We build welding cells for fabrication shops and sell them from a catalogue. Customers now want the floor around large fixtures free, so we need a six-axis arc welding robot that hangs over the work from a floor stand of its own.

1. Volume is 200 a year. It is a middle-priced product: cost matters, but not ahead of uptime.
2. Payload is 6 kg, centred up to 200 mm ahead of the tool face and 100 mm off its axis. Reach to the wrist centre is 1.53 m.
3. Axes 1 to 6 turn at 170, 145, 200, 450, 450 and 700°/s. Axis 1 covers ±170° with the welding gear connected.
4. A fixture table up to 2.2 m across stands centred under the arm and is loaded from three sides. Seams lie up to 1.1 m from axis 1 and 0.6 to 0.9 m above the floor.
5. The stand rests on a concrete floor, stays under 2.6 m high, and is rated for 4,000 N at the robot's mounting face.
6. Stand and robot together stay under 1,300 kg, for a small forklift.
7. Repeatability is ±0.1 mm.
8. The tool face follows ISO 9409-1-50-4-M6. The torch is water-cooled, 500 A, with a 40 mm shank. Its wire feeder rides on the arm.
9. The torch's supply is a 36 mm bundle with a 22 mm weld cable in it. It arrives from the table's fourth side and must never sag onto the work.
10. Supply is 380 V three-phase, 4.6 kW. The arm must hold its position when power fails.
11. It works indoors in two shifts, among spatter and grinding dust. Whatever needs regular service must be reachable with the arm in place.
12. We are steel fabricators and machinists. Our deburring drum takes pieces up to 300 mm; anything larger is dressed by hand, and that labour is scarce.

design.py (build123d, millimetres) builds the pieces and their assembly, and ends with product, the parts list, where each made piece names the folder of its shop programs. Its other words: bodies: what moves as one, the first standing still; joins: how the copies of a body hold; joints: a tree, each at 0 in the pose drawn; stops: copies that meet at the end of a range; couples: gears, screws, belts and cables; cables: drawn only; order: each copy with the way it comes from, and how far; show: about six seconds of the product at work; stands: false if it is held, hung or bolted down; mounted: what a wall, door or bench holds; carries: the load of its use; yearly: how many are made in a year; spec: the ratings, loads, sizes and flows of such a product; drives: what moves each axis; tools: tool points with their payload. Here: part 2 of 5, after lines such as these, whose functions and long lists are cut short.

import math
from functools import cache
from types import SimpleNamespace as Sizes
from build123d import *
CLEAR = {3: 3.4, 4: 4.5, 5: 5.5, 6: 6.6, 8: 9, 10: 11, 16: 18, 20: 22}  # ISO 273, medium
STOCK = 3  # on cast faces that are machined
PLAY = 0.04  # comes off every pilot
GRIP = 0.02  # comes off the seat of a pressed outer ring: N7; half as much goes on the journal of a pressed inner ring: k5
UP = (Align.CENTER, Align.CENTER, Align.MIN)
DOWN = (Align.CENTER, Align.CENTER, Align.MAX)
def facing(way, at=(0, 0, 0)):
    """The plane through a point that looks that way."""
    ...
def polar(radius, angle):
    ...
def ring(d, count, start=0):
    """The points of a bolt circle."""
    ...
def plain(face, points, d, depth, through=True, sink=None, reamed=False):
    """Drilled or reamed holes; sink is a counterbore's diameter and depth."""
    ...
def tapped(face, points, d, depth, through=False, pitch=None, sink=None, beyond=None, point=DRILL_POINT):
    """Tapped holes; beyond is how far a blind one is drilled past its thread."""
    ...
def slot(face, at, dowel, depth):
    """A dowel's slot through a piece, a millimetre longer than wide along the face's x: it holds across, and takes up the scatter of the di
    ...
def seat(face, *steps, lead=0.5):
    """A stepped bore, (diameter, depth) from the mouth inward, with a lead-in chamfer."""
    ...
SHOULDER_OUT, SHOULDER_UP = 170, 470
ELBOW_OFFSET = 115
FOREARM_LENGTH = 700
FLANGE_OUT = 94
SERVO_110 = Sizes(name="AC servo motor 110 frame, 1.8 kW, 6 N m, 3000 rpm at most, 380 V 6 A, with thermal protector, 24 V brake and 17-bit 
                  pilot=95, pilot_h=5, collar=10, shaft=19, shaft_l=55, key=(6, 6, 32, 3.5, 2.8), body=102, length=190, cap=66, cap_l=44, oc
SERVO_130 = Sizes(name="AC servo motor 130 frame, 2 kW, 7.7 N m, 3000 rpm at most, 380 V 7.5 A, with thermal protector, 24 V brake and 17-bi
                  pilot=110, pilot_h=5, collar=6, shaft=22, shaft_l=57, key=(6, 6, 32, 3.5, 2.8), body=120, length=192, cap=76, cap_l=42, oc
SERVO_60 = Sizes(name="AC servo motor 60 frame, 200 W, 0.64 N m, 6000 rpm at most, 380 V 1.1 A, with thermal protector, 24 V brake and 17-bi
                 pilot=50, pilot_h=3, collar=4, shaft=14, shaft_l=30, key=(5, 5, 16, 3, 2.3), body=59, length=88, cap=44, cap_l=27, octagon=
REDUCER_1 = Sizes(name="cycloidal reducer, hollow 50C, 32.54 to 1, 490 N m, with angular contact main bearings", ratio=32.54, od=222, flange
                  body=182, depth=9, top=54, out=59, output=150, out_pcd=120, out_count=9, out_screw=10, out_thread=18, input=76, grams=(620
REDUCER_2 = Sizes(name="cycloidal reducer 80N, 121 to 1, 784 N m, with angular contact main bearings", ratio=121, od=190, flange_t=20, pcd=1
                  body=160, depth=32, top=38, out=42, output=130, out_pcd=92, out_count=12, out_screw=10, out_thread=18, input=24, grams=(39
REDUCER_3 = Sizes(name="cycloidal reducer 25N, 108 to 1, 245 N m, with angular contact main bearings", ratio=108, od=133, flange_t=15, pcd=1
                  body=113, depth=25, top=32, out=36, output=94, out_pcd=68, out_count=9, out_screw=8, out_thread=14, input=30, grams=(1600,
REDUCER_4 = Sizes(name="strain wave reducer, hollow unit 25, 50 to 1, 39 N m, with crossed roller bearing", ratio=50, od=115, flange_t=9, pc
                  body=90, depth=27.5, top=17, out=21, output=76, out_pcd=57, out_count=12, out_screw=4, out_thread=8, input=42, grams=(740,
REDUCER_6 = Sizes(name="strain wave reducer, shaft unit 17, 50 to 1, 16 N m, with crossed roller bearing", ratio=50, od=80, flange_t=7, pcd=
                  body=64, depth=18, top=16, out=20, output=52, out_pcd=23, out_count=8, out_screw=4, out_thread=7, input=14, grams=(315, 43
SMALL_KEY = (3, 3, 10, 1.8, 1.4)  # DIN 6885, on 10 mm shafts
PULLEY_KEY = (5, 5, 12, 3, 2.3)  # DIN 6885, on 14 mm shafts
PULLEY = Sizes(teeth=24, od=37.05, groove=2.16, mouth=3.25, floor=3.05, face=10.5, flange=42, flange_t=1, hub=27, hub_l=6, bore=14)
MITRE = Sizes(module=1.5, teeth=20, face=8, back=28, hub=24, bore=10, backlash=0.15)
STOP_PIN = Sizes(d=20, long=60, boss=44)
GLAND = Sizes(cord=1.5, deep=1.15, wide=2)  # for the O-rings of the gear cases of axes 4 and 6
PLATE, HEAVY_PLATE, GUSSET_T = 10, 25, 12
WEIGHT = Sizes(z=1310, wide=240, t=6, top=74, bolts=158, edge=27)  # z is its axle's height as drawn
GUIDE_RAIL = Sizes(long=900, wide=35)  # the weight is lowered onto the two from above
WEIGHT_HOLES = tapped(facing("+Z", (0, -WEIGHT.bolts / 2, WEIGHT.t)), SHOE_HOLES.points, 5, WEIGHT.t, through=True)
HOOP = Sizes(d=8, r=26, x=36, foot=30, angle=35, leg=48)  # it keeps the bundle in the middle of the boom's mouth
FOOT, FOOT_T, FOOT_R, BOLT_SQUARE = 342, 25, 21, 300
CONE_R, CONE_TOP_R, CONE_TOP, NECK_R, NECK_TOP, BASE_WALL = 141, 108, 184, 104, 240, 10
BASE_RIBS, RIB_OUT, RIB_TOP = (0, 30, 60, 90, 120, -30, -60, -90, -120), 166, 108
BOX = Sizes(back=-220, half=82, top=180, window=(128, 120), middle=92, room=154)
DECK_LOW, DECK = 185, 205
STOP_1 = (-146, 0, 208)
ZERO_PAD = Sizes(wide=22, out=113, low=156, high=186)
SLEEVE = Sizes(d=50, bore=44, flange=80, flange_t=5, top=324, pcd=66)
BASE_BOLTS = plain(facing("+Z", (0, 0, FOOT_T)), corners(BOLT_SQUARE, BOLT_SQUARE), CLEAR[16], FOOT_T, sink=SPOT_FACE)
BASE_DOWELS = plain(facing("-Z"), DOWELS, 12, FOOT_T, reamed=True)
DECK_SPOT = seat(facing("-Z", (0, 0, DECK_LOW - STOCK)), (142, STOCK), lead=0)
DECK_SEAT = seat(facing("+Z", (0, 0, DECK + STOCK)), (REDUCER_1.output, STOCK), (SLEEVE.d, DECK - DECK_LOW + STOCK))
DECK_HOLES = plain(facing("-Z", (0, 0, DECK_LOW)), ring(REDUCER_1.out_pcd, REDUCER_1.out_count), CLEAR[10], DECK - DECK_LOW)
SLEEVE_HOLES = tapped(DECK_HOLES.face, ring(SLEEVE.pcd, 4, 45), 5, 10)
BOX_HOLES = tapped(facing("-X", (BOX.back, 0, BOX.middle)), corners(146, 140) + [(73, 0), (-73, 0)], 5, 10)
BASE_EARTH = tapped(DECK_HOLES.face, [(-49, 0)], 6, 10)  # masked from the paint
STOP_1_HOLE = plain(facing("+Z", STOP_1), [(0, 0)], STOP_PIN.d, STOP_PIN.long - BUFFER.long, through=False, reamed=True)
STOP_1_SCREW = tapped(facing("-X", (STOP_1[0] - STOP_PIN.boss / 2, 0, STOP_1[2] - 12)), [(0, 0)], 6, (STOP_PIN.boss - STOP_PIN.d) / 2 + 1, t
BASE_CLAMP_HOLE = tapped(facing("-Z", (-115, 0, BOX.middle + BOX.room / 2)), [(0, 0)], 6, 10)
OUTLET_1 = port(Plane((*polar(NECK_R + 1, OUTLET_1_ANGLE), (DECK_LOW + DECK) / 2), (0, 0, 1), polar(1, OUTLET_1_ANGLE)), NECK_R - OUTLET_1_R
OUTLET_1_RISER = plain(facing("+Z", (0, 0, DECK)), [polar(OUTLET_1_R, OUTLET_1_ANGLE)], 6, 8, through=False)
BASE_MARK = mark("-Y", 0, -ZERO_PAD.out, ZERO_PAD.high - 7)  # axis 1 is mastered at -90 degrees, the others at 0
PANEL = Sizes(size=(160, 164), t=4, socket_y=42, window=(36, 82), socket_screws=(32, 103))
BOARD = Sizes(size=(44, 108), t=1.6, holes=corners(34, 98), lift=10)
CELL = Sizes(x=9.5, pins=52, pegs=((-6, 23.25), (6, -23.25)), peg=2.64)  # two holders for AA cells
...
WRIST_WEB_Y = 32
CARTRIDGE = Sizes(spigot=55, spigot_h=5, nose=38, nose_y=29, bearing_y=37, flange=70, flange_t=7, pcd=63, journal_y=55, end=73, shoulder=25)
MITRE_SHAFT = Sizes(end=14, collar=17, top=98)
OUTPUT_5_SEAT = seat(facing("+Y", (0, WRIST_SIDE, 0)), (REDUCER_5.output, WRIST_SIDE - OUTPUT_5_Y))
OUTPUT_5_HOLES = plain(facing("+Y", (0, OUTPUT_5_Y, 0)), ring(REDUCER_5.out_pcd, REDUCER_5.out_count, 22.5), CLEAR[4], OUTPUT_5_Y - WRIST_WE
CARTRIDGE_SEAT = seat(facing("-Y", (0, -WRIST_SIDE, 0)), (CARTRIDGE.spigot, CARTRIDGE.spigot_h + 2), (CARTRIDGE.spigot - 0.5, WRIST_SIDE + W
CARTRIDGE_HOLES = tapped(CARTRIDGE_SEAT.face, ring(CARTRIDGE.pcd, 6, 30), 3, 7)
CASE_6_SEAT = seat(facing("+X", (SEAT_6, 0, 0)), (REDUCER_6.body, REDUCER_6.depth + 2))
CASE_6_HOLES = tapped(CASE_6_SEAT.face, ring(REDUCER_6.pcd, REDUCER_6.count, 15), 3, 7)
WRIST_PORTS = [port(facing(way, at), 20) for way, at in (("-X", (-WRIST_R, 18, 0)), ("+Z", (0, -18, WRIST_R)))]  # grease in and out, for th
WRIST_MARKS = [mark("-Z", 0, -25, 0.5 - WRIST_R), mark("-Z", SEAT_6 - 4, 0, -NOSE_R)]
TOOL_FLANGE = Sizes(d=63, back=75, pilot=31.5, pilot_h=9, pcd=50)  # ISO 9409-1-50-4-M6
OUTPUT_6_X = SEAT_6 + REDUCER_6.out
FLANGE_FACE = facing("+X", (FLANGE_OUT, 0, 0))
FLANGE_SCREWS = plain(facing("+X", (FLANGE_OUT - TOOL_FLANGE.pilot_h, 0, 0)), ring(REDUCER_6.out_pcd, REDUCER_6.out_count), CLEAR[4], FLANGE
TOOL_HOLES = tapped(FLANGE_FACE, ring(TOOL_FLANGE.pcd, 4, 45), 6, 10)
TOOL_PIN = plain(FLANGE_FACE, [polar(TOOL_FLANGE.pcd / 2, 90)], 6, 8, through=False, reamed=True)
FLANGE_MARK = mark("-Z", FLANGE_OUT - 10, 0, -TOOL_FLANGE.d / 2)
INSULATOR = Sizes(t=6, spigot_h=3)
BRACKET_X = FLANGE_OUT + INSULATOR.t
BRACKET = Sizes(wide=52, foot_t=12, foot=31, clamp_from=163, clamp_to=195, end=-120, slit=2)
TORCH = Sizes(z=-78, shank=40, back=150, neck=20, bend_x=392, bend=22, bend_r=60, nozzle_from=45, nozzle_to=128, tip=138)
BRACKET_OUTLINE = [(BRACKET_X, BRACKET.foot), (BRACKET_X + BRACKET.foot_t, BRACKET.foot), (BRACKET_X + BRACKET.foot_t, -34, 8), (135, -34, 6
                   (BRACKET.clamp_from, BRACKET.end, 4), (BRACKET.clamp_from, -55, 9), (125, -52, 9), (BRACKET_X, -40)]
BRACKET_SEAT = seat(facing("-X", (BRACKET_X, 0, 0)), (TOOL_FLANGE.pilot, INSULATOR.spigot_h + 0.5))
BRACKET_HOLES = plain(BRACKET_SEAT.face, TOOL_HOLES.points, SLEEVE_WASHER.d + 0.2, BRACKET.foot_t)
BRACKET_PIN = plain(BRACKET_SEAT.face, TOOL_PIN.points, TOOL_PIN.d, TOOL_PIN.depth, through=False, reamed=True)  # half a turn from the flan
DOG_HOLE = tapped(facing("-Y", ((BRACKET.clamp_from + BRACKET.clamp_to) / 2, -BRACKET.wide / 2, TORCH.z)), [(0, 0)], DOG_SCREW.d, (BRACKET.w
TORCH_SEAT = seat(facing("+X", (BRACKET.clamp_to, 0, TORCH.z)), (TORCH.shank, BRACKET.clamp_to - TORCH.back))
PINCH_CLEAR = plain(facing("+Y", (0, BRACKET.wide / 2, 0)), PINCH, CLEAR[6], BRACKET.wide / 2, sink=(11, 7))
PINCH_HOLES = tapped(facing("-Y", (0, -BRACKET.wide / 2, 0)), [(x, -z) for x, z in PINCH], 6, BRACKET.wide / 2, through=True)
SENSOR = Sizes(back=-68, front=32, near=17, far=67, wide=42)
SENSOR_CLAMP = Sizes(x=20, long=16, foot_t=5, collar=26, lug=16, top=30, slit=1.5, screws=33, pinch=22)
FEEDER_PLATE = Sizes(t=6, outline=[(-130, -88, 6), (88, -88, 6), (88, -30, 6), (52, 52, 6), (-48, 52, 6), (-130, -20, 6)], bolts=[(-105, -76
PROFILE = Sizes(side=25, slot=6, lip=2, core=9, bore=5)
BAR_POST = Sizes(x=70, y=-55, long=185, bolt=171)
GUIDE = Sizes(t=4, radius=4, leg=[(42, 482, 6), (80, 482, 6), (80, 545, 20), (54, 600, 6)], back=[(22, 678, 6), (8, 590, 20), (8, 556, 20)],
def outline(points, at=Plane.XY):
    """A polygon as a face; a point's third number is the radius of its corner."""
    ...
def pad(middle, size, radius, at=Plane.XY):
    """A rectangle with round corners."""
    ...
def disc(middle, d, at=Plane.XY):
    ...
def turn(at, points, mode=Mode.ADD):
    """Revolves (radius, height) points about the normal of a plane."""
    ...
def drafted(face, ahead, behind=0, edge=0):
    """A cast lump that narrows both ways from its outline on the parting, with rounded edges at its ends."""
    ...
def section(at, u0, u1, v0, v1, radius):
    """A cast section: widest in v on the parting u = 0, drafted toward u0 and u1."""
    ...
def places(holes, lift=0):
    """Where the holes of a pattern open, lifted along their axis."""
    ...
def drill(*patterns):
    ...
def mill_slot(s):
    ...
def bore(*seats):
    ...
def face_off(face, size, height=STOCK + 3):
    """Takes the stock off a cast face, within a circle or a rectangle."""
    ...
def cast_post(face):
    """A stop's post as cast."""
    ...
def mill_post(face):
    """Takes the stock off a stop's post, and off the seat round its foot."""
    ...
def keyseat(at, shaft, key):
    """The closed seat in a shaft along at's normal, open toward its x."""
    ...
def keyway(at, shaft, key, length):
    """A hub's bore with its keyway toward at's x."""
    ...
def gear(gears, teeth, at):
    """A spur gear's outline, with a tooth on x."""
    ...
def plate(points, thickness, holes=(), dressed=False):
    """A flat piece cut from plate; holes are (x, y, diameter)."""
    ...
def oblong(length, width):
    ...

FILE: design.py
def make_take_up_weight():
    w = WEIGHT
    high = w.top + w.bolts + w.edge
    with BuildPart() as weight:
        add(plate(pad((0, w.top - high / 2), (w.wide, high), 20), w.t, [(0, y, CLEAR[10]) for y in (0, -w.bolts / 2, -w.bolts)]))
        drill(WEIGHT_HOLES)
    return weight.part


def make_guide_rail():
    return plate(oblong(GUIDE_RAIL.long, GUIDE_RAIL.wide), PLATE, dressed=True)


def make_guide_hoop():
    """Its feet lie along x on z = 0, and its bow leans toward -x."""
    h = HOOP
    side, high = Plane.XZ.offset(-h.r), h.d / 2
    with BuildPart() as hoop:
        with BuildLine(side) as leg:
            Line((h.foot, high), (0, high))
            knee = JernArc((0, high), (-1, 0), h.r, -h.angle)
            PolarLine(knee @ 1, h.leg, 180 - h.angle)
        top = Vector(leg.line.vertices().sort_by(Axis.Z)[-1])
        x, z = polar(h.r, 180 - h.angle)
        bow = Edge.make_three_point_arc(top, top + (x, -h.r, z), top + (0, -2 * h.r, 0))
        sweep(disc((h.r, high), h.d, facing("+X", (h.foot, 0, 0))), Wire([*leg.line.edges(), bow, *leg.line.mirror(Plane.XZ).edges()]))
    return hoop.part


# ================================================================ base
def cone_r(z):
    return CONE_R - (CONE_R - CONE_TOP_R) * (z - FOOT_T) / (CONE_TOP - FOOT_T)


@cache
def base_blank():
    """The base's outside as cast; it is drawn along z from the foot."""
    parting = Plane.XY.offset(-STOCK)
    with BuildPart() as blank:
        add(drafted(pad((0, 0), (FOOT, FOOT), FOOT_R, parting), FOOT_T + STOCK))
        turn(Plane.XY, [(0, FOOT_T - 1), (CONE_R + 12, FOOT_T - 1), (CONE_R + 12, FOOT_T), (CONE_R, FOOT_T, 6), (CONE_TOP_R, CONE_TOP, 3), (NECK_R + 1, CONE_TOP + 3), (NECK_R - 0.2, NECK_TOP), (0, NECK_TOP)])
        front = -CONE_TOP_R + 40
        add(drafted(pad(((BOX.back - STOCK - 4 + front) / 2, 0), (front - BOX.back + STOCK + 4, 2 * BOX.half + 6), 8, parting), BOX.top + STOCK))
        split(bisect_by=facing("+X", (BOX.back - STOCK, 0, 0)))
        roof = Plane.XY.offset(BOX.top - 1)
        add(drafted(disc(STOP_1[:2], STOP_PIN.boss, roof), STOP_1[2] + STOCK - BOX.top + 1))
        add(drafted(pad(((STOP_1[0] - NECK_R) / 2, 0), (-STOP_1[0] - NECK_R + 8, STOP_PIN.d + 4), 0, roof), DECK - BOX.top))
        add(drafted(pad((0, 7 - ZERO_PAD.out), (ZERO_PAD.wide, 14), 2, Plane.XY.offset(ZERO_PAD.low)), ZERO_PAD.high - ZERO_PAD.low))
        inner = cone_r(RIB_TOP) - 6
        rib = Solid.make_loft([pad(((inner + out) / 2, 0), (out - inner, t), 1.5, Plane.XY.offset(z)).outer_wire() for z, out, t in ((FOOT_T - 1, RIB_OUT, 13), (RIB_TOP, inner + 5, 8))])
        add([Rot(0, 0, angle) * rib for angle in BASE_RIBS])
    return blank.part


@cache
def base_room():
    """The core under the deck and in the junction box."""
    with BuildPart() as room:
        low, top = -STOCK - 1, DECK_LOW - STOCK
        turn(Plane.XY, [(0, low), (CONE_R - BASE_WALL, low), (cone_r(top) - BASE_WALL - 1, top, 12), (SLEEVE.d / 2 - STOCK, top), (SLEEVE.d / 2 - STOCK, DECK + STOCK),
                        (NECK_R - BASE_WALL, DECK + STOCK, 2), (NECK_R - BASE_WALL + 1, NECK_TOP + 1), (0, NECK_TOP + 1)])
        extrude(pad((0, 0), (2 * (BOX.half - BASE_WALL), BOX.room), 8, facing("+X", (BOX.back + 16, 0, BOX.middle))), -BOX.back - 16 - 60)
        extrude(pad((0, 0), BOX.window, 8, facing("+X", (BOX.back - 10, 0, BOX.middle))), 30)
    return room.part


def make_base():
    with BuildPart() as base:
        add(base_blank())
        add(base_room(), mode=Mode.SUBTRACT)
        split(bisect_by=Plane.XY)
        split(bisect_by=facing("+X", (BOX.back, 0, 0)))
        face_off(STOP_1_HOLE.face, STOP_PIN.boss + 2)
        bore(DECK_SPOT, DECK_SEAT)
        drill(BASE_BOLTS, BASE_DOWELS, DECK_HOLES, SLEEVE_HOLES, BOX_HOLES, BASE_EARTH, STOP_1_HOLE, BASE_CLAMP_HOLE, OUTLET_1, BASE_MARK)
        drill(OUTLET_1_RISER, STOP_1_SCREW)
    return base.part


SLEEVE_OUTSIDE = [(SLEEVE.flange / 2, 0), (SLEEVE.flange / 2, SLEEVE.flange_t), ((SLEEVE.d - PLAY) / 2, SLEEVE.flange_t),
                  ((SLEEVE.d - PLAY) / 2, SLEEVE.top - DECK_LOW + SLEEVE.flange_t - 3), (SLEEVE.d / 2 - 1, SLEEVE.top - DECK_LOW + SLEEVE.flange_t)]
SLEEVE_INSIDE = [(SLEEVE.bore / 2 + 0.5, SLEEVE_OUTSIDE[-1][1]), (SLEEVE.bore / 2, SLEEVE_OUTSIDE[-1][1] - 0.5), (SLEEVE.bore / 2, 1.5), (SLEEVE.bore / 2 + 1.5, 0)]
SLEEVE_SCREWS = plain(facing("-Z"), SLEEVE_HOLES.points, CLEAR[5], SLEEVE.flange_t)


def make_cable_sleeve():
    with BuildPart() as sleeve:
        turn(Plane.XY, SLEEVE_OUTSIDE + SLEEVE_INSIDE)
        drill(SLEEVE_SCREWS)
    return sleeve.part


def make_connector_plate():
    with BuildPart() as panel:
        with BuildSketch():
            RectangleRounded(*PANEL.size, 6)
            with Locations((PANEL.socket_y, 0), (-PANEL.socket_y, 0)):
                RectangleRounded(*PANEL.window, 3, mode=Mode.SUBTRACT)
            with Locations(*BOX_HOLES.points):
                Circle(CLEAR[5] / 2, mode=Mode.SUBTRACT)
        extrude(amount=PANEL.t)
        drill(*PANEL_HOLES)
    return panel.part


def make_battery_board():
    return plate(pad((0, 0), BOARD.size, 2), BOARD.t, [(x, y, 3.2) for x, y in BOARD.holes] + [(side * CELL.x - x, y, CELL.peg) for side in (1, -1) for x, y in CELL.pegs])


# ================================================================ turret
SIDE_VIEW = Plane.XZ  # x and z of a link; the links' castings are drawn along y
AXIS_2 = facing("+Y", (SHOULDER_OUT, 0, SHOULDER_UP))


@cache
def turret_blank():
    """The turret's outside as cast; it is drawn along y."""
    with BuildPart() as blank:
        turn(Plane.XY, [(0, TURRET_LOW), (TURRET_R, TURRET_LOW), (TURRET_R, TURRET_SHOULDER + 12, 14), (50, TURRET_TOP), (46, SLEEVE_BOSS_TOP), (0, SLEEVE_BOSS_TOP + STOCK)])
        turn(AXIS_2, [(0, SEAT_2 - STOCK), (BARREL_R - 0.6, SEAT_2 - STOCK), (BARREL_R, 0), (BARREL_R - 1.5, 64, 26), (62, 94), (0, 94)])
        add(drafted(pad((SHOULDER_OUT, SHOULDER_UP), (SERVO_130.flange + 6,) * 2, 12, SIDE_VIEW.offset(-40)), 0, MOTOR_2_Y + STOCK - 40))
        add(drafted(outline(WEB, SIDE_VIEW), WEB_SIDES[1], WEB_SIDES[0], 8))
        x, y, half = MOTOR_1_AT[0], MOTOR_1_AT[1], BOSS_1_HALF
        rows = ((268, 38, 24), (MOTOR_1_Z - 28, half, 12), (MOTOR_1_Z + STOCK, half, 12))
        loft([section(Plane((x, 0, z), (0, 1, 0), (0, 0, 1)), y - r, y + r, -r - 1, r + 1, min(edge, r - y - 2)) for z, r, edge in rows], ruled=True)
        lug = ZERO_LUG
        add(drafted(outline([(lug.inner, lug.low), (lug.outer, lug.low, 3), (lug.outer, lug.high, 3), (lug.inner, lug.high + 8)], SIDE_VIEW), lug.half, lug.half))
        root = lug.nose_half + lug.flare
        nose = drafted(outline([(lug.outer - 4, lug.low + 2), (lug.nose, lug.low + 2, 5), (lug.nose, lug.low + 24, 5), (lug.outer - 4, lug.high - 8)], SIDE_VIEW), root + 2, root + 2)
        plan = [(lug.outer - 1, root + 1), (lug.outer + lug.flare, lug.nose_half), (lug.nose + 1, lug.nose_half)]
        add(nose & Solid.extrude(outline(plan + [(x, -y) for x, y in plan[::-1]]), (0, 0, lug.high)))
        add(drafted(pad((0, RIM_LEDGE.z), RIM_LEDGE.size, 3, SIDE_VIEW.offset(6 - TURRET_R)), 0, RIM_LEDGE.out - TURRET_R + 6, 2))
        ribs = MOTOR_2_RIBS
        rib = Solid.make_loft([pad((out - 15, 0), (30, t), 2, Plane.XY.offset(along)).outer_wire() for along, out, t in ribs.rows])
        add([AXIS_2.location * Rot(0, 0, angle) * Pos(0, side * ribs.apart / 2) * rib for angle in ribs.sides for side in (1, -1)])
        x, y, z = STOP_2
        loft([pad(middle, size, 14, SIDE_VIEW.offset(out)) for out, middle, size in ((0, (x - 23, z), (92, 46)), (-y + STOCK, (x, z), (40, 40)))])
        add(cast_post(POST_2))
        add(drafted(pad((x - 23, z), (92, 46), 14, SIDE_VIEW), 0, 30, 6))
        add(drafted(pad((GUIDE_EAR.x + GUIDE_EAR.size[0] / 2 - 14, GUIDE_EAR.z), GUIDE_EAR.size, 12, SIDE_VIEW), 12, GUIDE_EAR.y + STOCK))
        add(drafted(pad((SHOULDER_OUT, BARREL_PAD + STOCK - 8), (34, 16), 3, SIDE_VIEW), 14, 42))
        add(drafted(pad((0, PAD_TOP - 11), (72, 22), 3, SIDE_VIEW), 90))
        add(drafted(pad((-5, PAD_TOP - 11), (82, 22), 3, SIDE_VIEW), 0, 88))
        x, z, d = WEB_WINDOW
        turn(facing("+Y", (x, 0, z)), [(0, -WEB_SIDES[0]), (d / 2 + 2, -WEB_SIDES[0]), (d / 2, 0), (d / 2 + 3, WEB_SIDES[0] + 1), (0, WEB_SIDES[0] + 1)], Mode.SUBTRACT)
    return blank.part


@cache
def turret_rooms():
    """The cores of the gear case and of the shoulder's barrel."""
    with BuildPart() as gear_case:
        low, pilot = TURRET_LOW - 1, SEAT_1 + REDUCER_1.depth + 1 - STOCK
        wide, narrow = REDUCER_1.od / 2 - STOCK, REDUCER_1.body / 2 - STOCK
        turn(Plane.XY, [(0, low), (wide, low), (wide, SEAT_1 - STOCK), (narrow, SEAT_1 - STOCK), (narrow, pilot), (GEAR_CASE_D / 2, pilot), (GEAR_CASE_D / 2, GEAR_CASE_TOP, 3), (0, GEAR_CASE_TOP)])
        _, (_, floor), (_, end) = MOTOR_1_SEAT.steps
        turn(MOTOR_1_SEAT.face, [(0, STOCK + 1), (37, STOCK + 1), (37, STOCK - floor), (28, STOCK - floor), (28, -end - 1), (0, -end - 1)])
    with BuildPart() as barrel:
        low, pilot = SEAT_2 - STOCK - 1, SEAT_2 + REDUCER_2.depth + 2 - STOCK
        turn(AXIS_2, [(0, low), (REDUCER_2.body / 2 - STOCK, low), (REDUCER_2.body / 2 - STOCK, pilot), (76, pilot), (76, 58, 20), (40, BARREL_END), (0, BARREL_END)])
    return gear_case.part, barrel.part


def make_turret():
    with BuildPart() as turret:
        add(turret_blank())
        add(turret_rooms(), mode=Mode.SUBTRACT)
        face_off(MOTOR_1_SEAT.face, (SERVO_110.flange + 10,) * 2)
        face_off(MOTOR_2_SEAT.face, (SERVO_130.flange + 10,) * 2)
        face_off(CASE_2_SEAT.face, 2 * BARREL_R + 2)
        for holes, d in zip((TURRET_CLIP_HOLE, GREASE_1), TURRET_SPOTS):
            face_off(Plane(places(holes)[0]), d)
        face_off(GREASE_2.face, (40, 90))
        mill_post(POST_2)
        face_off(GUIDE_HOLES.face, GUIDE_EAR.faced, 12)
        bore(CASE_1_ROOM, CASE_1_SEAT, SLEEVE_SEAL, MOTOR_1_SEAT, CASE_2_SEAT, MOTOR_2_SEAT)
        drill(CASE_1_HOLES, MOTOR_1_HOLES, CASE_2_HOLES, MOTOR_2_HOLES, GUIDE_HOLES, TURRET_CLIP_HOLE, TURRET_CLAMP_HOLE, GREASE_1, GREASE_2, WEB_TIE_HOLE, TURRET_BUNDLE_HOLE, *TURRET_MARKS)
    return turret.part


PINION_1_L = MOTOR_1_Z - SERVO_110.collar - PINION_1.low
PINION_1_TIP = GEARS_1.module * (GEARS_1.pinion + 2) / 2
PINION_1_OUTSIDE = [(PINION_1_TIP, 0), (PINION_1_TIP, PINION_1.face), (PINION_1.neck / 2, PINION_1.face), (PINION_1.neck / 2, PINION_1_L - PINION_1.hub_l),
                    (PINION_1.hub / 2 - 1.5, PINION_1_L - PINION_1.hub_l), (PINION_1.hub / 2, PINION_1_L - PINION_1.hub_l + 3), (PINION_1.hub / 2, PINION_1_L)]
PINION_1_SEATS = [seat(facing("-Z"), PINION_1.sink, lead=0), seat(facing("+Z", (0, 0, PINION_1_L)), (SERVO_110.shaft, 1))]


def make_axis_1_pinion():
    with BuildPart() as pinion:
        turn(Plane.XY, [(0, PINION_1.face)] + PINION_1_OUTSIDE[2:] + [(0, PINION_1_L)])
        extrude(gear(GEARS_1, GEARS_1.pinion, Plane.XY), PINION_1.face)
        keyway(Plane.XY, SERVO_110.shaft, SERVO_110.key, PINION_1_L)
        bore(*PINION_1_SEATS)
    return pinion.part


CENTRE_GEAR_SEAT = seat(facing("-Z"), (INPUT_1.d, INPUT_1.top - GEARS_1.low), (INPUT_1.bore, GEARS_1.face))
CENTRE_GEAR_HOLES = plain(facing("+Z", (0, 0, GEARS_1.face)), ring(INPUT_1.pcd, INPUT_1.count), CLEAR[4], GEARS_1.face - 3, sink=(8, 4.5))


def make_centre_gear():
    with BuildPart() as wheel:
        extrude(gear(GEARS_1, GEARS_1.wheel, Plane.XY), GEARS_1.face)
        bore(CENTRE_GEAR_SEAT)
        drill(CENTRE_GEAR_HOLES)
    return wheel.part


GUIDE_FITTING = (GUIDE.tab_x, GUIDE_EAR.y - GUIDE.tab_l / 2 - 2, sum(GUIDE.tab) / 2)


def guide_leg():
    """The flat leg's outline, up to where its tab begins to bend."""
    start = GUIDE.tab_x - GUIDE.t - GUIDE.radius
    return GUIDE.leg + [(start, GUIDE.tab[0]), (start, GUIDE.tab[1])] + GUIDE.back


GUIDE_LEG_HOLES = [(GUIDE_HOLES.face.origin.X, GUIDE_EAR.z + z, CLEAR[8]) for _, z in GUIDE_HOLES.points] + [(*GUIDE.hub, CLEAR[10])]

def make_wire_guide_bracket():
    """Its leg lies on z = 0, and its tab stands up."""
    with BuildPart() as bracket:
        add(plate(guide_leg(), GUIDE.t, GUIDE_LEG_HOLES))
        x, t, r = GUIDE.tab_x, GUIDE.t, GUIDE.radius
        top = GUIDE.tab_l + t
        extrude(outline([(x - t - r, 0), (x, 0, r + t), (x, top), (x - t, top), (x - t, t, r), (x - t - r, t)], Plane.XZ.offset(-GUIDE.tab[1])), GUIDE.tab[1] - GUIDE.tab[0])
        fillet(bracket.edges().filter_by(Axis.X).group_by(Axis.Z)[-1], GUIDE.corner)
        tab = facing("+X", (x, GUIDE_FITTING[2], GUIDE_EAR.y + t - GUIDE_FITTING[1]))
        drill(plain(tab, [(0, 0)], GUIDE.outlet, t), plain(tab, [GUIDE.spare[:2]], GUIDE.spare[2], t))
    return bracket.part


# ================================================================ link
def beam(rows):
    return Solid.make_loft([section(Plane.XY.offset(z), -half, half, outer, inner, radius).outer_wire() for z, half, inner, outer, radius in rows])


@cache
def link_blank():
    """The link's outside as cast; it is drawn along x."""
    with BuildPart() as blank:
        add(beam(LINK_ROWS))
        for hub in (HUB_2, HUB_3):
            inner, outer = hub.inner + STOCK, hub.outer - STOCK
            turn(facing("+Y", (0, 0, hub.z)), [(0, inner), (hub.pad - 1, inner), (hub.pad, hub.inner - 1), (hub.r, hub.inner - 4, 3), (hub.r, outer + 10, 16), (hub.cap / 2 + 1, outer), (0, outer)])
        lug = STOP_LUG
        for span, ahead, behind in ((lug, 4, lug.back), (FOLD_LUG, FOLD_LUG.front, 4)):
            add(drafted(pad(((lug.end + lug.root) / 2, (span.low + span.high) / 2), (lug.end - lug.root, span.high - span.low), 4, Plane.YZ), ahead, behind))
        x, y, _ = CLIP_HOLES.face.origin
        for _, z in CLIP_HOLES.points:
            add(drafted(pad((y - STOCK + 13, z), (26, 30), 4, Plane.YZ), x + 12, 14 - LINK_BUNDLE_HOLES.face.origin.X))
    return blank.part


@cache
def link_room():
    """The core: the hollow of the beam and the pocket of each hub."""
    with BuildPart() as room:
        loft([pad((0, (inner + outer) / 2), (2 * half, inner - outer), radius, Plane.XY.offset(z)) for z, half, inner, outer, radius in LINK_ROOM], ruled=True)
        for hub in (HUB_2, HUB_3):
            turn(facing("+Y", (0, 0, hub.z)), [(0, hub.web - 2), (hub.pocket / 2, hub.web - 2), (hub.pocket / 2, hub.outer - 20), (0, hub.outer - 20)])
    return room.part


def make_link():
    with BuildPart() as link:
        add(link_blank())
        add(link_room(), mode=Mode.SUBTRACT)
        face_off(HUB_3.seat.face, CASE_3_ROOM, STOP_LUG.end - HUB_3.inner + 1)
        for hub in (HUB_2, HUB_3):
            face_off(hub.seat.face, 2 * hub.pad + 2)
            bore(hub.seat, hub.cap_seat)
            drill(hub.holes, hub.drain, hub.cap_holes, hub.mark)
        for place in places(CLIP_HOLES):
            face_off(Plane(place), (250, 40))
        drill(CLIP_HOLES, LINK_BUNDLE_HOLES, LUG_HOLE)
    return link.part


def hub_cap(hub):
    return plate(disc((0, 0), hub.cap), HUB_CAP_T, [(x, y, CLEAR[4]) for x, y in hub.cap_holes.points])


def make_shoulder_cap():
    return hub_cap(HUB_2)


def make_elbow_cap():
    return hub_cap(HUB_3)


# ================================================================ elbow
AXIS_4 = facing("+X", (0, 0, ELBOW_OFFSET))


def hood(radius, flat, half, corner, at):
    """The outline round motor 3: a half circle, and two sides that run to a flat."""
    return outline([(-radius, -radius, radius), (radius, -radius, radius), (radius, radius / 3, radius / 2), (half, flat, corner), (-half, flat, corner), (-radius, radius / 3, radius / 2)], at)


@cache
def elbow_blank():
    """The elbow's outside as cast; it is drawn along y."""
    with BuildPart() as blank:
        back, top, r = ELBOW_BACK - STOCK, ELBOW_TOP + STOCK, HOOD_R + 1
        add(drafted(outline([(-r, -r, r), (r, -r, r), (r, 22, 40), (ELBOW_FRONT, 66, 40), (ELBOW_FRONT, top, 22), (back, top, 9), (back, 62, 40), (-r, 22, 40)], SIDE_VIEW), ELBOW_HALF, ELBOW_HALF, 7))
        add(drafted(hood(HOOD_R - 1.2, HOOD_FLAT + HOOD_WALL, 50, 14, SIDE_VIEW.offset(-45)), 0, HOOD_LIP - 45))
        add(drafted(disc((0, 0), 2 * HOOD_R - 5, SIDE_VIEW.offset(45)), -SEAT_3 + STOCK - 45))
        for holes, d in ((CONDUIT_HOLE, 46), (SOCKET_HOLES, 26)):
            add([drafted(disc(point, d, holes.face.offset(-10)), 10 + STOCK) for point in holes.points])
        turn(AXIS_4, [(0, 40), (ELBOW_HALF - 1, 40), (ELBOW_HALF + 4, ELBOW_FRONT - 1), (ELBOW_HALF + 4, SEAT_4 + STOCK), (0, SEAT_4 + STOCK)])
        turn(GREASE_4.face, [(0, -10), (24, -10), (19, STOCK), (0, STOCK)])
        add(cast_post(POST_3))
        add([drafted(pad((x, top - TOP_BOSS.size[1] / 2 - 0.5), TOP_BOSS.size, 5, SIDE_VIEW), TOP_BOSS.out, TOP_BOSS.out, 3) for x, _ in TOP_HOLES.points[:2]])
    return blank.part


def elbow_opening(at, inset=0):
    r = ELBOW_ROOM
    return pad((0, 0), (2 * (r.half - inset), r.high - r.low - 2 * inset), r.r - inset, at)


@cache
def elbow_room():
    """The core: the hood, the seat of reducer 3, the motor room and the gear case of axis 4."""
    with BuildPart() as room:
        extrude(hood(HOOD_R - HOOD_WALL, HOOD_FLAT, 44, 8, SIDE_VIEW.offset(-HOOD_LIP - 1)), HOOD_LIP + 1 - MOTOR_3_Y - STOCK)
        pilot = SEAT_3 + REDUCER_3.depth + 2 - STOCK
        turn(facing("+Y"), [(0, SEAT_3 - STOCK - 1), (REDUCER_3.body / 2 - STOCK, SEAT_3 - STOCK - 1), (REDUCER_3.body / 2 - STOCK, pilot), (15, pilot), (15, 0), (0, 0)])
        back = ELBOW_BACK - STOCK - 1
        extrude(elbow_opening(facing("+X", (back, 0, ROOM_Z))), ELBOW_ROOM.ledge - STOCK - back)
        wall, cored = GEAR_WALL.face, GEAR_WALL.way / 2 - STOCK
        extrude(disc((0, 0), GEAR_WALL.boss, AXIS_4), wall, mode=Mode.SUBTRACT)
        turn(AXIS_4, [(0, wall), (47, wall), (47, 32), (REDUCER_4.body / 2 - STOCK, 32), (REDUCER_4.body / 2 - STOCK, SEAT_4 + STOCK + 1), (0, SEAT_4 + STOCK + 1)])
        turn(facing("+X", (0, 0, MOTOR_4_Z)), [(0, 0), (cored, 0), (cored, wall), (33, wall), (33, 32), (20, 45), (0, 45)])
        with Locations((*HOOD_WAY.at, HOOD_FLAT - 20)):
            Cylinder(HOOD_WAY.d / 2, ELBOW_ROOM.low - HOOD_FLAT + 30, align=UP)
    return room.part


def make_elbow():
    with BuildPart() as elbow:
        add(elbow_blank())
        add(elbow_room(), mode=Mode.SUBTRACT)
        split(bisect_by=facing("-Z", (0, 0, ELBOW_TOP)))
        face_off(CASE_3_SEAT.face, 2 * HOOD_R)
        face_off(CONDUIT_HOLE.face, 50)
        mill_post(POST_3)
        for place in places(SOCKET_HOLES):
            face_off(Plane(place), 32)
        face_off(FRONT_FACED, ELBOW_FACED)
        face_off(BACK_FACED, ELBOW_FACED)
        extrude(plate_4_outline(LEDGE, 1), STOCK + 1, mode=Mode.SUBTRACT)
        bore(CASE_3_SEAT, MOTOR_3_SPOT, MOTOR_3_SEAT, CASE_4_SEAT, PINION_WAY, LINER_SEAL)
        drill(CASE_3_HOLES, MOTOR_3_HOLES, CASE_4_HOLES, GREASE_4, LEDGE_HOLES, LEDGE_DOWELS, BACK_HOLES, TOP_HOLES, CONDUIT_HOLE, SOCKET_HOLES, INLET_3, OUTLET_4, *ELBOW_MARKS)
    return elbow.part


BACK_COVER_HOLES = plain(facing("+Z", (0, 0, BACK_COVER.flange_t)), BACK_HOLES.points, CLEAR[4], BACK_COVER.flange_t, sink=(9, 1))


def hump(wall, low):
    """Motor 4 lies in its -y half."""
    rows = ((low, -5, 94, 138), (BACK_COVER.deep - wall, -15, 90, 112))
    return Solid.make_loft([pad((0, middle), (wide - 2 * wall, high - 2 * wall), 18 - wall, Plane.XY.offset(z)).outer_wire() for z, middle, wide, high in rows])


def back_cover_blank():
    with BuildPart() as blank:
        add(drafted(pad((0, 0), BACK_COVER.size, 7, Plane.XY.offset(-STOCK)), BACK_COVER.flange_t + STOCK))
        add(hump(0, BACK_COVER.flange_t - 1))
    return blank.part


def back_cover_room():
    return hump(BACK_COVER.wall, -STOCK)


def make_back_cover():
    with BuildPart() as cover:
        add(back_cover_blank())
        add(back_cover_room(), mode=Mode.SUBTRACT)
        split(bisect_by=Plane.XY)
        drill(BACK_COVER_HOLES)
    return cover.part


def make_back_gasket():
    with BuildPart() as gasket:
        add(plate(pad((0, 0), BACK_COVER.size, 7), GASKET_T, [(x, y, CLEAR[4]) for x, y in BACK_HOLES.points]))
        extrude(elbow_opening(Plane.XY), GASKET_T, mode=Mode.SUBTRACT)
    return gasket.part


PLATE_4_FACE = facing("+Z", (0, 0, PLATE_4_T))  # motor 4 on the origin, axis 4 toward +y
PLATE_4_SEAT = seat(PLATE_4_FACE, (SERVO_60.pilot + 2 * GLAND.wide, GLAND.deep), (SERVO_60.pilot, PLATE_4_T), lead=0)
PLATE_4_HOLES = [plain(PLATE_4_FACE, LEDGE_HOLES.points, CLEAR[5], PLATE_4_T), plain(PLATE_4_FACE, LEDGE_DOWELS.points[:1], LEDGE_DOWELS.d, PLATE_4_T, reamed=True),
                 tapped(PLATE_4_FACE, ring(SERVO_60.pcd, 4, 45), 5, PLATE_4_T, through=True)]
PLATE_4_SLOT = slot(PLATE_4_FACE, LEDGE_DOWELS.points[1], LEDGE_DOWELS.d, PLATE_4_T)  # it points at the other dowel, square to the gears' centre distance


def plate_4_outline(at=Plane.XY, margin=0):
    return pad((0, 0), [side + 2 * margin for side in PLATE_4_SIZE], ELBOW_ROOM.r - 2 + margin, at)


def make_motor_4_plate():
    with BuildPart() as mount:
        extrude(plate_4_outline(), PLATE_4_T)
        bore(PLATE_4_SEAT)
        drill(*PLATE_4_HOLES)
        mill_slot(PLATE_4_SLOT)
    return mount.part


PINION_4_SEAT = seat(facing("-Z"), (SERVO_60.shaft, 1))


def make_axis_4_pinion():
    with BuildPart() as pinion:
        Cylinder(PINION_4.hub / 2, PINION_4.long, align=UP)
        extrude(gear(GEARS_4, GEARS_4.pinion, Plane.XY.offset(PINION_4.long - GEARS_4.face)), GEARS_4.face)
        keyway(Plane.XY, SERVO_60.shaft, SERVO_60.key, PINION_4.long)
        bore(PINION_4_SEAT)
    return pinion.part


GEAR_4_WEB = (INPUT_4.end - GEARS_4.low - 4, INPUT_4.end - GEARS_4.low)
GEAR_4_SEATS = [seat(facing("+Z", (0, 0, GEARS_4.face)), (INPUT_4.d, GEARS_4.face - GEAR_4_WEB[1]), (INPUT_4.bore, GEARS_4.face)), seat(facing("-Z"), (44, GEAR_4_WEB[0]))]
GEAR_4_HOLES = plain(facing("-Z", (0, 0, GEAR_4_WEB[0])), ring(INPUT_4.pcd, INPUT_4.count), CLEAR[3], 4)


def make_axis_4_gear():
    with BuildPart() as wheel:
        extrude(gear(GEARS_4, GEARS_4.wheel, Plane.XY), GEARS_4.face)
        bore(*GEAR_4_SEATS)
        drill(GEAR_4_HOLES)
    return wheel.part


# ================================================================ forearm
ALONG = facing("+X")  # the forearm's and the wrist's own axis
ADAPTER_END = ADAPTER.face + ADAPTER.spigot_h
ADAPTER_OUTSIDE = [(ADAPTER.d / 2 - 1, ADAPTER.back), (ADAPTER.d / 2, ADAPTER.back + 1), (ADAPTER.d / 2, ADAPTER.face - 1), (ADAPTER.d / 2 - 1, ADAPTER.face),
                   ((ADAPTER.spigot - PLAY) / 2, ADAPTER.face), ((ADAPTER.spigot - PLAY) / 2, ADAPTER_END - 0.5), (ADAPTER.spigot / 2 - 0.5, ADAPTER_END)]
ADAPTER_INSIDE = [(LINER.d / 2, ADAPTER_END), (LINER.d / 2, ADAPTER_SEAT), (REDUCER_4.output / 2, ADAPTER_SEAT), (REDUCER_4.output / 2, ADAPTER_SEAT - 2.5), (REDUCER_4.output / 2 + 0.5, ADAPTER_SEAT - 3),
                  (REDUCER_4.body / 2 + 1, ADAPTER_SEAT - 3), (REDUCER_4.body / 2 + 1, 74), (REDUCER_4.od / 2 + 1, 74), (REDUCER_4.od / 2 + 1, ADAPTER.back)]


def make_forearm_adapter():
    with BuildPart() as adapter:
        turn(ALONG, ADAPTER_OUTSIDE + ADAPTER_INSIDE)
        bore(LINER_GLAND)
        drill(ADAPTER_HOLES, LINER_HOLES, TUBE_HOLES, ADAPTER_DOWEL, ADAPTER_MARK)
    return adapter.part


LINER_END = ADAPTER_END + LINER.flange_t
LINER_OUTSIDE = [(LINER.d / 2 - 1, LINER.back), (LINER.d / 2 - PLAY, LINER.back + 3), (LINER.d / 2 - PLAY, ADAPTER_END), (LINER.flange / 2, ADAPTER_END), (LINER.flange / 2, LINER_END)]
LINER_INSIDE = [(LINER.bore / 2 + 1, LINER_END), (LINER.bore / 2, LINER_END - 1), (LINER.bore / 2, LINER.back + 0.5), (LINER.bore / 2 + 0.5, LINER.back)]
LINER_SCREWS = plain(facing("+X", (LINER_END, 0, 0)), LINER_HOLES.points, CLEAR[3], LINER.flange_t)


def make_cable_liner():
    with BuildPart() as liner:
        turn(ALONG, LINER_OUTSIDE + LINER_INSIDE)
        drill(LINER_SCREWS)
    return liner.part


TUBE_BANDS = ((ADAPTER.face + TUBE.flange_t, 1, TUBE.rib + 1.5), (TUBE.front - TUBE.flange_t, -1, TUBE.r + 3))  # under the screws' heads: where, which way, inner radius


@cache
def tube_blank():
    """The ribbed tube's outside as cast; it is drawn along y."""
    back, front = TUBE_BANDS[0][0], TUBE_BANDS[1][0]
    with BuildPart() as blank:
        turn(ALONG, [(0, ADAPTER.face - STOCK), (ADAPTER.d / 2 + 2, ADAPTER.face - STOCK), (ADAPTER.d / 2 + 2, back + 1.5), (TUBE_BANDS[0][2], back + STOCK), (TUBE.r, back + 12, 8), (TUBE.r, front - 5, 3),
                     (TUBE.front_d / 2 + 2, front - 1.5), (TUBE.front_d / 2 + 2, TUBE.front + 1.5), (TUBE.spigot / 2 + 2, TUBE.front + STOCK), (TUBE.spigot / 2 + 2, TUBE.front + TUBE.spigot_h + STOCK), (0, TUBE.front + TUBE.spigot_h + STOCK)])
        rows = ((back - 2, TUBE.rib), (front - 60, TUBE.rib - 3), (front - 8, TUBE.r - 1))
        rib = Solid.make_loft([outline([(TUBE.r - 5, -TUBE.rib_t / 2 - 1), (out, -TUBE.rib_t / 2 + 0.5, 2), (out, TUBE.rib_t / 2 - 0.5, 2), (TUBE.r - 5, TUBE.rib_t / 2 + 1)], ALONG.offset(x)).outer_wire() for x, out in rows], ruled=True)
        add([Rot(90 * k, 0, 0) * rib for k in range(4)])
    return blank.part


def tube_room():
    return Solid.make_cylinder(TUBE.r - TUBE.wall, TUBE.front - ADAPTER.face + 20, ALONG.offset(ADAPTER.face - 10))


def make_forearm_tube():
    with BuildPart() as tube:
        add(tube_blank())
        add(tube_room(), mode=Mode.SUBTRACT)
        far, end = ADAPTER.d, TUBE.front + TUBE.spigot_h
        (back, _, back_r), (front, _, front_r) = TUBE_BANDS
        turn(ALONG, [(0, 0), (far, 0), (far, back + 5), (back_r, back + 5), (back_r, back), (ADAPTER.d / 2, back), (ADAPTER.d / 2, ADAPTER.face), (0, ADAPTER.face)], Mode.SUBTRACT)
        spigot = (TUBE.spigot - PLAY) / 2
        turn(ALONG, [(0, end), (spigot - 0.5, end), (spigot, end - 0.5), (spigot, TUBE.front), (TUBE.front_d / 2, TUBE.front), (TUBE.front_d / 2, front), (front_r, front), (front_r, front - 5),
                     (far, front - 5), (far, end + 10), (0, end + 10)], Mode.SUBTRACT)
        bore(TUBE_SEAT)
        drill(TUBE_BACK_HOLES, TUBE_FRONT_HOLES, TUBE_DOWEL)
        mill_slot(TUBE_SLOT)
    return tube.part


def cover_outline(at, inset=0, tip=None):
    """The belt cover's shape, drawn in by an inset; its pointed end may be cut back further."""
    c = COVER
    rise = (c.r - c.tip_half) / (c.knee - c.tip)
    tip, r = tip or c.tip + inset, c.r - inset
    half = c.tip_half + rise * (tip - c.tip) - inset * math.hypot(1, rise)
    knee, end, corner = tip + (r - half) / rise, FOREARM_LENGTH + r, max(21 - inset, 10)
    return outline([(tip, -half, corner), (knee, -r, 60 - inset), (end, -r, r), (end, r, r), (knee, r, 60 - inset), (tip, half, corner)], at)


def hull(rows):
    return Solid.make_loft([section(ALONG.offset(x), -wide, wide, -high, high, radius).outer_wire() for x, wide, high, radius in rows])


@cache
def fork_blank():
    """The fork's outside as cast, before the gap between its ears; it is drawn along y."""
    with BuildPart() as blank:
        add([hull(FORK_ROWS[:-1]), hull(FORK_ROWS[-2:])])
        start, end = FORK_ROWS[-1][0], FOREARM_LENGTH + EAR_R
        ears = drafted(outline([(start - 20, -EAR_R), (end, -EAR_R, EAR_R), (end, EAR_R, EAR_R), (start - 20, EAR_R)], SIDE_VIEW), FORK_SIDE + STOCK, FORK_SIDE + STOCK)
        add(ears.split(ALONG.offset(start)))
        turn(ALONG, [(0, TUBE.front - STOCK), (TUBE.front_d / 2, TUBE.front - STOCK), (TUBE.front_d / 2, TUBE.front + 16, 4), (40, TUBE.front + 24), (0, TUBE.front + 24)])
        for way, side in (("+Y", 1), ("-Y", -1)):
            add(drafted(-cover_outline(facing(way, (0, side * (FORK_SIDE + STOCK + 2), 0)), COVER.rim + 2), FORK_SIDE + 2 - FORK_FLOOR), mode=Mode.SUBTRACT)
    return blank.part


@cache
def fork_rooms():
    """The cores: the motor room with its windows, and the gap between the ears with their bores."""
    reach = FORK_FLOOR + STOCK + 1
    with BuildPart() as motors:
        loft([pad((0, 0), (2 * wide, 2 * high), radius, ALONG.offset(x)) for x, wide, high, radius in FORK_ROOM], ruled=True)
        extrude(disc((0, 0), FORK_WAY - 2 * STOCK, ALONG.offset(TUBE.front - STOCK - 1)), 24)
        start, end, half = FORK_WINDOW
        extrude(pad(((start + end) / 2, 0), (end - start, 2 * half), 4, SIDE_VIEW), reach, both=True)
    with BuildPart() as gap:
        extrude(pad((CROTCH + 100, 0), (200, 2 * EAR_IN), 6), EAR_R + 5, both=True)
        extrude(disc((FOREARM_LENGTH, 0), SUPPORT_BEARING[1] - 2 * STOCK, SIDE_VIEW), reach, both=True)
    return motors.part, gap.part


def make_fork():
    with BuildPart() as fork:
        add(fork_blank())
        add(fork_rooms(), mode=Mode.SUBTRACT)
        split(bisect_by=ALONG.offset(TUBE.front))
        for way, side in (("+Y", 1), ("-Y", -1)):
            split(bisect_by=facing(way, (0, side * FORK_SIDE, 0)), keep=Keep.BOTTOM)
            extrude(cover_outline(facing(way, (0, side * FORK_FLOOR, 0)), COVER.rim), FORK_SIDE - FORK_FLOOR, mode=Mode.SUBTRACT)
        bore(FORK_SEAT, CASE_5_ROOM, CASE_5_SEAT, SUPPORT_SEAT)
        drill(FORK_HOLES, FORK_DOWEL, FORK_MARK, CASE_5_HOLES, *COVER_HOLES.values(), *PLATE_HOLES.values())
    return fork.part


COVER_CLEAR = plain(facing("-Z"), [(x, -y) for x, y in COVER_SCREWS], CLEAR[4], COVER.seat)


def belt_cover_blank():
    c = COVER
    with BuildPart() as blank:
        loft([cover_outline(Plane.XY.offset(z), inset) for z, inset in ((-STOCK, -0.2), (4, 0.2))], ruled=True)
        loft([cover_outline(Plane.XY.offset(z), inset, tip) for z, inset, tip in ((4, 0.2, None), (14, 3.5, c.tip + 13), (22, 8.5, c.tip + 30), (c.high, c.face_in, c.face_tip))])
    return blank.part


def belt_cover_room():
    c = COVER
    with BuildPart() as room:
        loft([cover_outline(Plane.XY.offset(z), inset, tip) for z, inset, tip in ((-STOCK, c.rim, None), (10, c.rim + 1.5, c.tip + 20), (c.high - c.wall, c.face_in + 3, c.face_tip + 2))])
    return room.part


def make_belt_cover():
    c = COVER
    with BuildPart() as cover:
        add(belt_cover_blank())
        add(belt_cover_room(), mode=Mode.SUBTRACT)
        split(bisect_by=Plane.XY)
        with BuildSketch(Plane.XY.offset(c.seat)):
            add([Pos(x, y) * Rot(0, 0, way) * pad((c.notch, 0), (3 * c.notch, c.notch), c.notch / 2) for x, y, way in COVER_NOTCHES])
        extrude(amount=c.high, mode=Mode.SUBTRACT)
        drill(COVER_CLEAR)
    return cover.part


def make_cover_gasket():
    with BuildPart() as gasket:
        add(plate(cover_outline(Plane.XY), GASKET_T, [(x, y, CLEAR[4]) for x, y in COVER_SCREWS]))
        extrude(cover_outline(Plane.XY, COVER.rim + 0.5), GASKET_T, mode=Mode.SUBTRACT)
    return gasket.part


MOTOR_PLATE_SEAT = seat(facing("-Z"), (SERVO_60.pilot, MOTOR_PLATE.t))
MOTOR_PLATE_HOLES = tapped(facing("-Z"), ring(SERVO_60.pcd, 4, 45), 5, MOTOR_PLATE.t, through=True)


def make_wrist_motor_plate():
    with BuildPart() as mount:
        with BuildSketch():
            add(outline(MOTOR_PLATE.outline))
            with Locations(*MOTOR_PLATE.screws):  # slots, to tension the belt
                SlotCenterToCenter(MOTOR_PLATE.slot, CLEAR[4], mode=Mode.SUBTRACT)
        extrude(amount=MOTOR_PLATE.t)
        bore(MOTOR_PLATE_SEAT)
        drill(MOTOR_PLATE_HOLES)
    return mount.part


# ================================================================ wrist
@cache
def wrist_blank():
    """The wrist housing's outside as cast; it is drawn along y."""
    side = WRIST_SIDE + STOCK
    with BuildPart() as blank:
        turn(facing("+Y"), [(0, -side), (WRIST_R - 8, -side), (WRIST_R - 1, -side + 8, 8), (WRIST_R, 0), (WRIST_R - 1, side - 8, 8), (WRIST_R - 8, side), (0, side)])
        grooves = [point for x in NOSE_GROOVES for point in ((NOSE_R, x - 2), (NOSE_R - 1.2, x, 1), (NOSE_R, x + 2))]
        turn(ALONG, [(0, 0), (NOSE_R + 1.5, 0), (NOSE_R + 1.5, 32, 20), *grooves, (NOSE_R, SEAT_6 + STOCK), (0, SEAT_6 + STOCK)])
    return blank.part


@cache
def wrist_room():
    with BuildPart() as room:
        extrude(disc((0, 0), CARTRIDGE.spigot - 2 * STOCK, facing("-Y", (0, WRIST_WEB_Y - STOCK, 0))), WRIST_WEB_Y + WRIST_SIDE + 1)
        pilot, r = SEAT_6 - REDUCER_6.depth - 2 + STOCK, REDUCER_6.body / 2 - STOCK
        turn(ALONG, [(0, 0), (20, 0), (20, pilot), (r, pilot), (r, SEAT_6 + STOCK + 1), (0, SEAT_6 + STOCK + 1)])
    return room.part


def make_wrist_housing():
    with BuildPart() as housing:
        add(wrist_blank())
        add(wrist_room(), mode=Mode.SUBTRACT)
        for s in (OUTPUT_5_SEAT, CARTRIDGE_SEAT, CASE_6_SEAT):
            split(bisect_by=s.face, keep=Keep.BOTTOM)
            bore(s)
        drill(OUTPUT_5_HOLES, CARTRIDGE_HOLES, CASE_6_HOLES, *WRIST_PORTS, *WRIST_MARKS)
    return housing.part


# the cartridge and the mitre shaft: z counts outward from the wrist's centre
JOURNAL_END = CARTRIDGE.journal_y + SUPPORT_BEARING[2]
JOURNAL_R, SHAFT_R = (SUPPORT_BEARING[0] - 0.02) / 2, (SHAFT_BEARING[0] + GRIP / 2) / 2  # g6 and k5: each bearing is pressed on one ring only
CARTRIDGE_NOSE = [(CARTRIDGE.nose / 2, CARTRIDGE.nose_y), (CARTRIDGE.nose / 2, WRIST_SIDE - CARTRIDGE.spigot_h), (CARTRIDGE.spigot / 2 - 0.5, WRIST_SIDE - CARTRIDGE.spigot_h),
                  ((CARTRIDGE.spigot - PLAY) / 2, WRIST_SIDE - CARTRIDGE.spigot_h + 0.5), ((CARTRIDGE.spigot - PLAY) / 2, WRIST_SIDE), (CARTRIDGE.flange / 2, WRIST_SIDE)]
CARTRIDGE_JOURNAL = [(CARTRIDGE.flange / 2, WRIST_SIDE + CARTRIDGE.flange_t), (27.5, WRIST_SIDE + CARTRIDGE.flange_t), (27.5, CARTRIDGE.journal_y), (JOURNAL_R, CARTRIDGE.journal_y),
                     (JOURNAL_R, CARTRIDGE.end - 1), (JOURNAL_R - 1, CARTRIDGE.end)]
SEAL_6 = (MITRE_SHAFT.collar, 30, 7)  # DIN 3760
SPIGOT_GLAND = Sizes(d=CARTRIDGE.spigot, groove=CARTRIDGE.spigot - 2 * GLAND.deep, groove_w=GLAND.wide, z=WRIST_SIDE - 3)

CARTRIDGE_BORES = [seat(facing("+Z", (0, 0, CARTRIDGE.end)), SHAFT_BEARING[1:], (CARTRIDGE.shoulder, CARTRIDGE.end - CARTRIDGE.nose_y)),
                   seat(facing("-Z", (0, 0, CARTRIDGE.nose_y)), (SEAL_6[1], SEAL_6[2] + 0.3), (SHAFT_BEARING[1], CARTRIDGE.bearing_y + SHAFT_BEARING[2] - CARTRIDGE.nose_y))]
CARTRIDGE_SCREWS = plain(facing("+Z", (0, 0, WRIST_SIDE + CARTRIDGE.flange_t)), CARTRIDGE_HOLES.points, CLEAR[3], CARTRIDGE.flange_t)
CIRCLIP_50 = Sizes(d=50, t=2, groove=47, groove_w=2.15, lug=6.9, band=5.1, hole=2.5)  # DIN 471
CIRCLIP_15 = Sizes(d=15, t=1, groove=14.3, groove_w=1.1, lug=3.6, band=2.2, hole=1.7)  # DIN 471


def ring_groove(clip, z):
    turn(Plane.XY, [(clip.groove / 2, z), (clip.d, z), (clip.d, z + clip.groove_w), (clip.groove / 2, z + clip.groove_w)], Mode.SUBTRACT)


def make_bearing_cartridge():
    with BuildPart() as cartridge:
        turn(Plane.XY, [(0, CARTRIDGE.nose_y)] + CARTRIDGE_NOSE + CARTRIDGE_JOURNAL + [(0, CARTRIDGE.end)])
        ring_groove(CIRCLIP_50, JOURNAL_END)
        ring_groove(SPIGOT_GLAND, SPIGOT_GLAND.z)
        bore(*CARTRIDGE_BORES)
        drill(CARTRIDGE_SCREWS)
    return cartridge.part


MITRE_SHAFT_INNER = [(MITRE.bore / 2 - 0.5, MITRE_SHAFT.end), ((MITRE.bore - 0.02) / 2, MITRE_SHAFT.end + 0.5), ((MITRE.bore - 0.02) / 2, MITRE.back),
                     (MITRE_SHAFT.collar / 2 - 0.7, MITRE.back), (MITRE_SHAFT.collar / 2, MITRE.back + 1.5)]
MITRE_SHAFT_OUTER = [(MITRE_SHAFT.collar / 2, CARTRIDGE.bearing_y), (SHAFT_R, CARTRIDGE.bearing_y), (SHAFT_R, PULLEY_Y - 0.5), ((PULLEY.bore - 0.02) / 2, PULLEY_Y),
                     ((PULLEY.bore - 0.02) / 2, MITRE_SHAFT.top - 0.5), (PULLEY.bore / 2 - 0.5, MITRE_SHAFT.top)]
MITRE_KEY_Z, PULLEY_KEY_Z = (MITRE_SHAFT.end + MITRE.back) / 2, (PULLEY_Y + MITRE_SHAFT.top) / 2 - 1


def make_mitre_shaft():
    with BuildPart() as shaft:
        turn(Plane.XY, [(0, MITRE_SHAFT.end)] + MITRE_SHAFT_INNER + MITRE_SHAFT_OUTER + [(0, MITRE_SHAFT.top)])
        ring_groove(CIRCLIP_15, CARTRIDGE.end)
        keyseat(Plane.XY.offset(MITRE_KEY_Z), MITRE.bore, SMALL_KEY)
        keyseat(Plane.XY.offset(PULLEY_KEY_Z), PULLEY.bore, PULLEY_KEY)
    return shaft.part


FLANGE_OUTSIDE = [(TOOL_FLANGE.d / 2 - 0.5, TOOL_FLANGE.back), (TOOL_FLANGE.d / 2, TOOL_FLANGE.back + 0.5), (TOOL_FLANGE.d / 2, FLANGE_OUT - 1), (TOOL_FLANGE.d / 2 - 1, FLANGE_OUT)]
FLANGE_SEATS = [seat(FLANGE_FACE, (TOOL_FLANGE.pilot, TOOL_FLANGE.pilot_h), (12, FLANGE_OUT - OUTPUT_6_X)), seat(facing("-X", (TOOL_FLANGE.back, 0, 0)), (REDUCER_6.output, OUTPUT_6_X - TOOL_FLANGE.back))]


def make_tool_flange():
    with BuildPart() as flange:
        turn(ALONG, [(0, TOOL_FLANGE.back)] + FLANGE_OUTSIDE + [(0, FLANGE_OUT)])
        bore(*FLANGE_SEATS)
        drill(FLANGE_SCREWS, TOOL_HOLES, TOOL_PIN, FLANGE_MARK)
    return flange.part


# ================================================================ mounts of the welding gear
SPIGOT_R = TOOL_FLANGE.pilot / 2 - PLAY
INSULATOR_BACK = [(SPIGOT_R - 0.5, FLANGE_OUT - INSULATOR.spigot_h), (SPIGOT_R, FLANGE_OUT - INSULATOR.spigot_h + 0.5), (SPIGOT_R, FLANGE_OUT), (TOOL_FLANGE.d / 2, FLANGE_OUT)]
INSULATOR_FRONT = [(r, FLANGE_OUT + BRACKET_X - x) for r, x in INSULATOR_BACK[::-1]]
INSULATOR_HOLES = [plain(facing("+X", (BRACKET_X, 0, 0)), TOOL_HOLES.points, CLEAR[6], INSULATOR.t), plain(facing("+X", (BRACKET_X, 0, 0)), ring(TOOL_FLANGE.pcd, 2, 90), TOOL_PIN.d, INSULATOR.t, reamed=True)]


def make_insulator():
    with BuildPart() as insulator:
        turn(ALONG, [(0, INSULATOR_BACK[0][1])] + INSULATOR_BACK + INSULATOR_FRONT + [(0, INSULATOR_FRONT[-1][1])])
        drill(*INSULATOR_HOLES)
    return insulator.part


def make_torch_bracket():
    with BuildPart() as bracket:
        extrude(outline(BRACKET_OUTLINE, SIDE_VIEW), BRACKET.wide / 2, both=True)
        bore(BRACKET_SEAT, TORCH_SEAT)
        with Locations(((BRACKET.clamp_from + BRACKET.clamp_to) / 2, 0, TORCH.z)):
            Box(BRACKET.clamp_to - BRACKET.clamp_from + 2, BRACKET.slit, TORCH.z - BRACKET.end, align=DOWN, mode=Mode.SUBTRACT)
        drill(BRACKET_HOLES, BRACKET_PIN, PINCH_CLEAR, PINCH_HOLES, DOG_HOLE)
    return bracket.part


CLAMP_HOLES = plain(facing("+Z", (0, 0, SENSOR_CLAMP.foot_t - SENSOR.near)), [(0, side * SENSOR_CLAMP.screws / 2) for side in (1, -1)], CLEAR[3], SENSOR_CLAMP.foot_t)
CLAMP_PINCH = plain(facing("+Y", (0, SENSOR_CLAMP.lug / 2, SENSOR_CLAMP.pinch)), [(0, 0)], CLEAR[4], SENSOR_CLAMP.lug / 2)
CLAMP_THREAD = tapped(facing("-Y", (0, -SENSOR_CLAMP.lug / 2, SENSOR_CLAMP.pinch)), [(0, 0)], 4, SENSOR_CLAMP.lug / 2, through=True)
CLAMP_SEAT = seat(ALONG.offset(SENSOR_CLAMP.long / 2), (TORCH.neck, SENSOR_CLAMP.long))
CLAMP_SIDE = [(SENSOR.wide / 2, -SENSOR.near), (SENSOR.wide / 2, CLAMP_HOLES.face.origin.Z), (SENSOR_CLAMP.collar / 2, CLAMP_HOLES.face.origin.Z), (SENSOR_CLAMP.collar / 2, 6, 8),
              (SENSOR_CLAMP.lug / 2, 13, 6), (SENSOR_CLAMP.lug / 2, SENSOR_CLAMP.top, 3)]
CLAMP_OUTLINE = CLAMP_SIDE + [(-y, *rest) for y, *rest in CLAMP_SIDE[::-1]]


def make_sensor_clamp():
    with BuildPart() as clamp:
        extrude(outline(CLAMP_OUTLINE, ALONG), SENSOR_CLAMP.long / 2, both=True)
        bore(CLAMP_SEAT)
        Box(SENSOR_CLAMP.long, SENSOR_CLAMP.slit, SENSOR_CLAMP.top, align=UP, mode=Mode.SUBTRACT)
        drill(CLAMP_HOLES, CLAMP_PINCH, CLAMP_THREAD)
    return clamp.part


def make_feeder_plate():
    with BuildPart() as mount:
        with BuildSketch():
            add(outline(FEEDER_PLATE.outline))
            with Locations(*FEEDER_PLATE.bolts):  # the feeder slides to take the slack out of the torch cable
                SlotCenterToCenter(FEEDER_PLATE.slot, CLEAR[10], mode=Mode.SUBTRACT)
            with Locations(*TOP_HOLES.points, (BAR_POST.x, BAR_POST.y)):
                Circle(CLEAR[6] / 2, mode=Mode.SUBTRACT)
        extrude(amount=FEEDER_PLATE.t)
    return mount.part


def profile_points():
    """The outline of the 25 x 25 slotted profile."""
    half, slot, lip, core = PROFILE.side / 2, PROFILE.slot / 2, PROFILE.side / 2 - PROFILE.lip, PROFILE.core / 2
    side = [(half, -half + 1), (half, -slot), (lip, -slot), (lip, -6.5), (lip - 2, -6.5), (core, -2.5), (core, 2.5), (lip - 2, 6.5), (lip, 6.5), (lip, slot), (half, slot), (half, half - 1)]
    return side + [(-y, x) for x, y in side] + [(-x, -y) for x, y in side] + [(y, -x) for x, y in side]


def cross_hole(z):
    return plain(facing("+Y", (0, PROFILE.side / 2, z)), [(0, 0)], 5.2, PROFILE.side)


POST_THREAD = tapped(facing("-Z"), [(0, 0)], 6, 16)
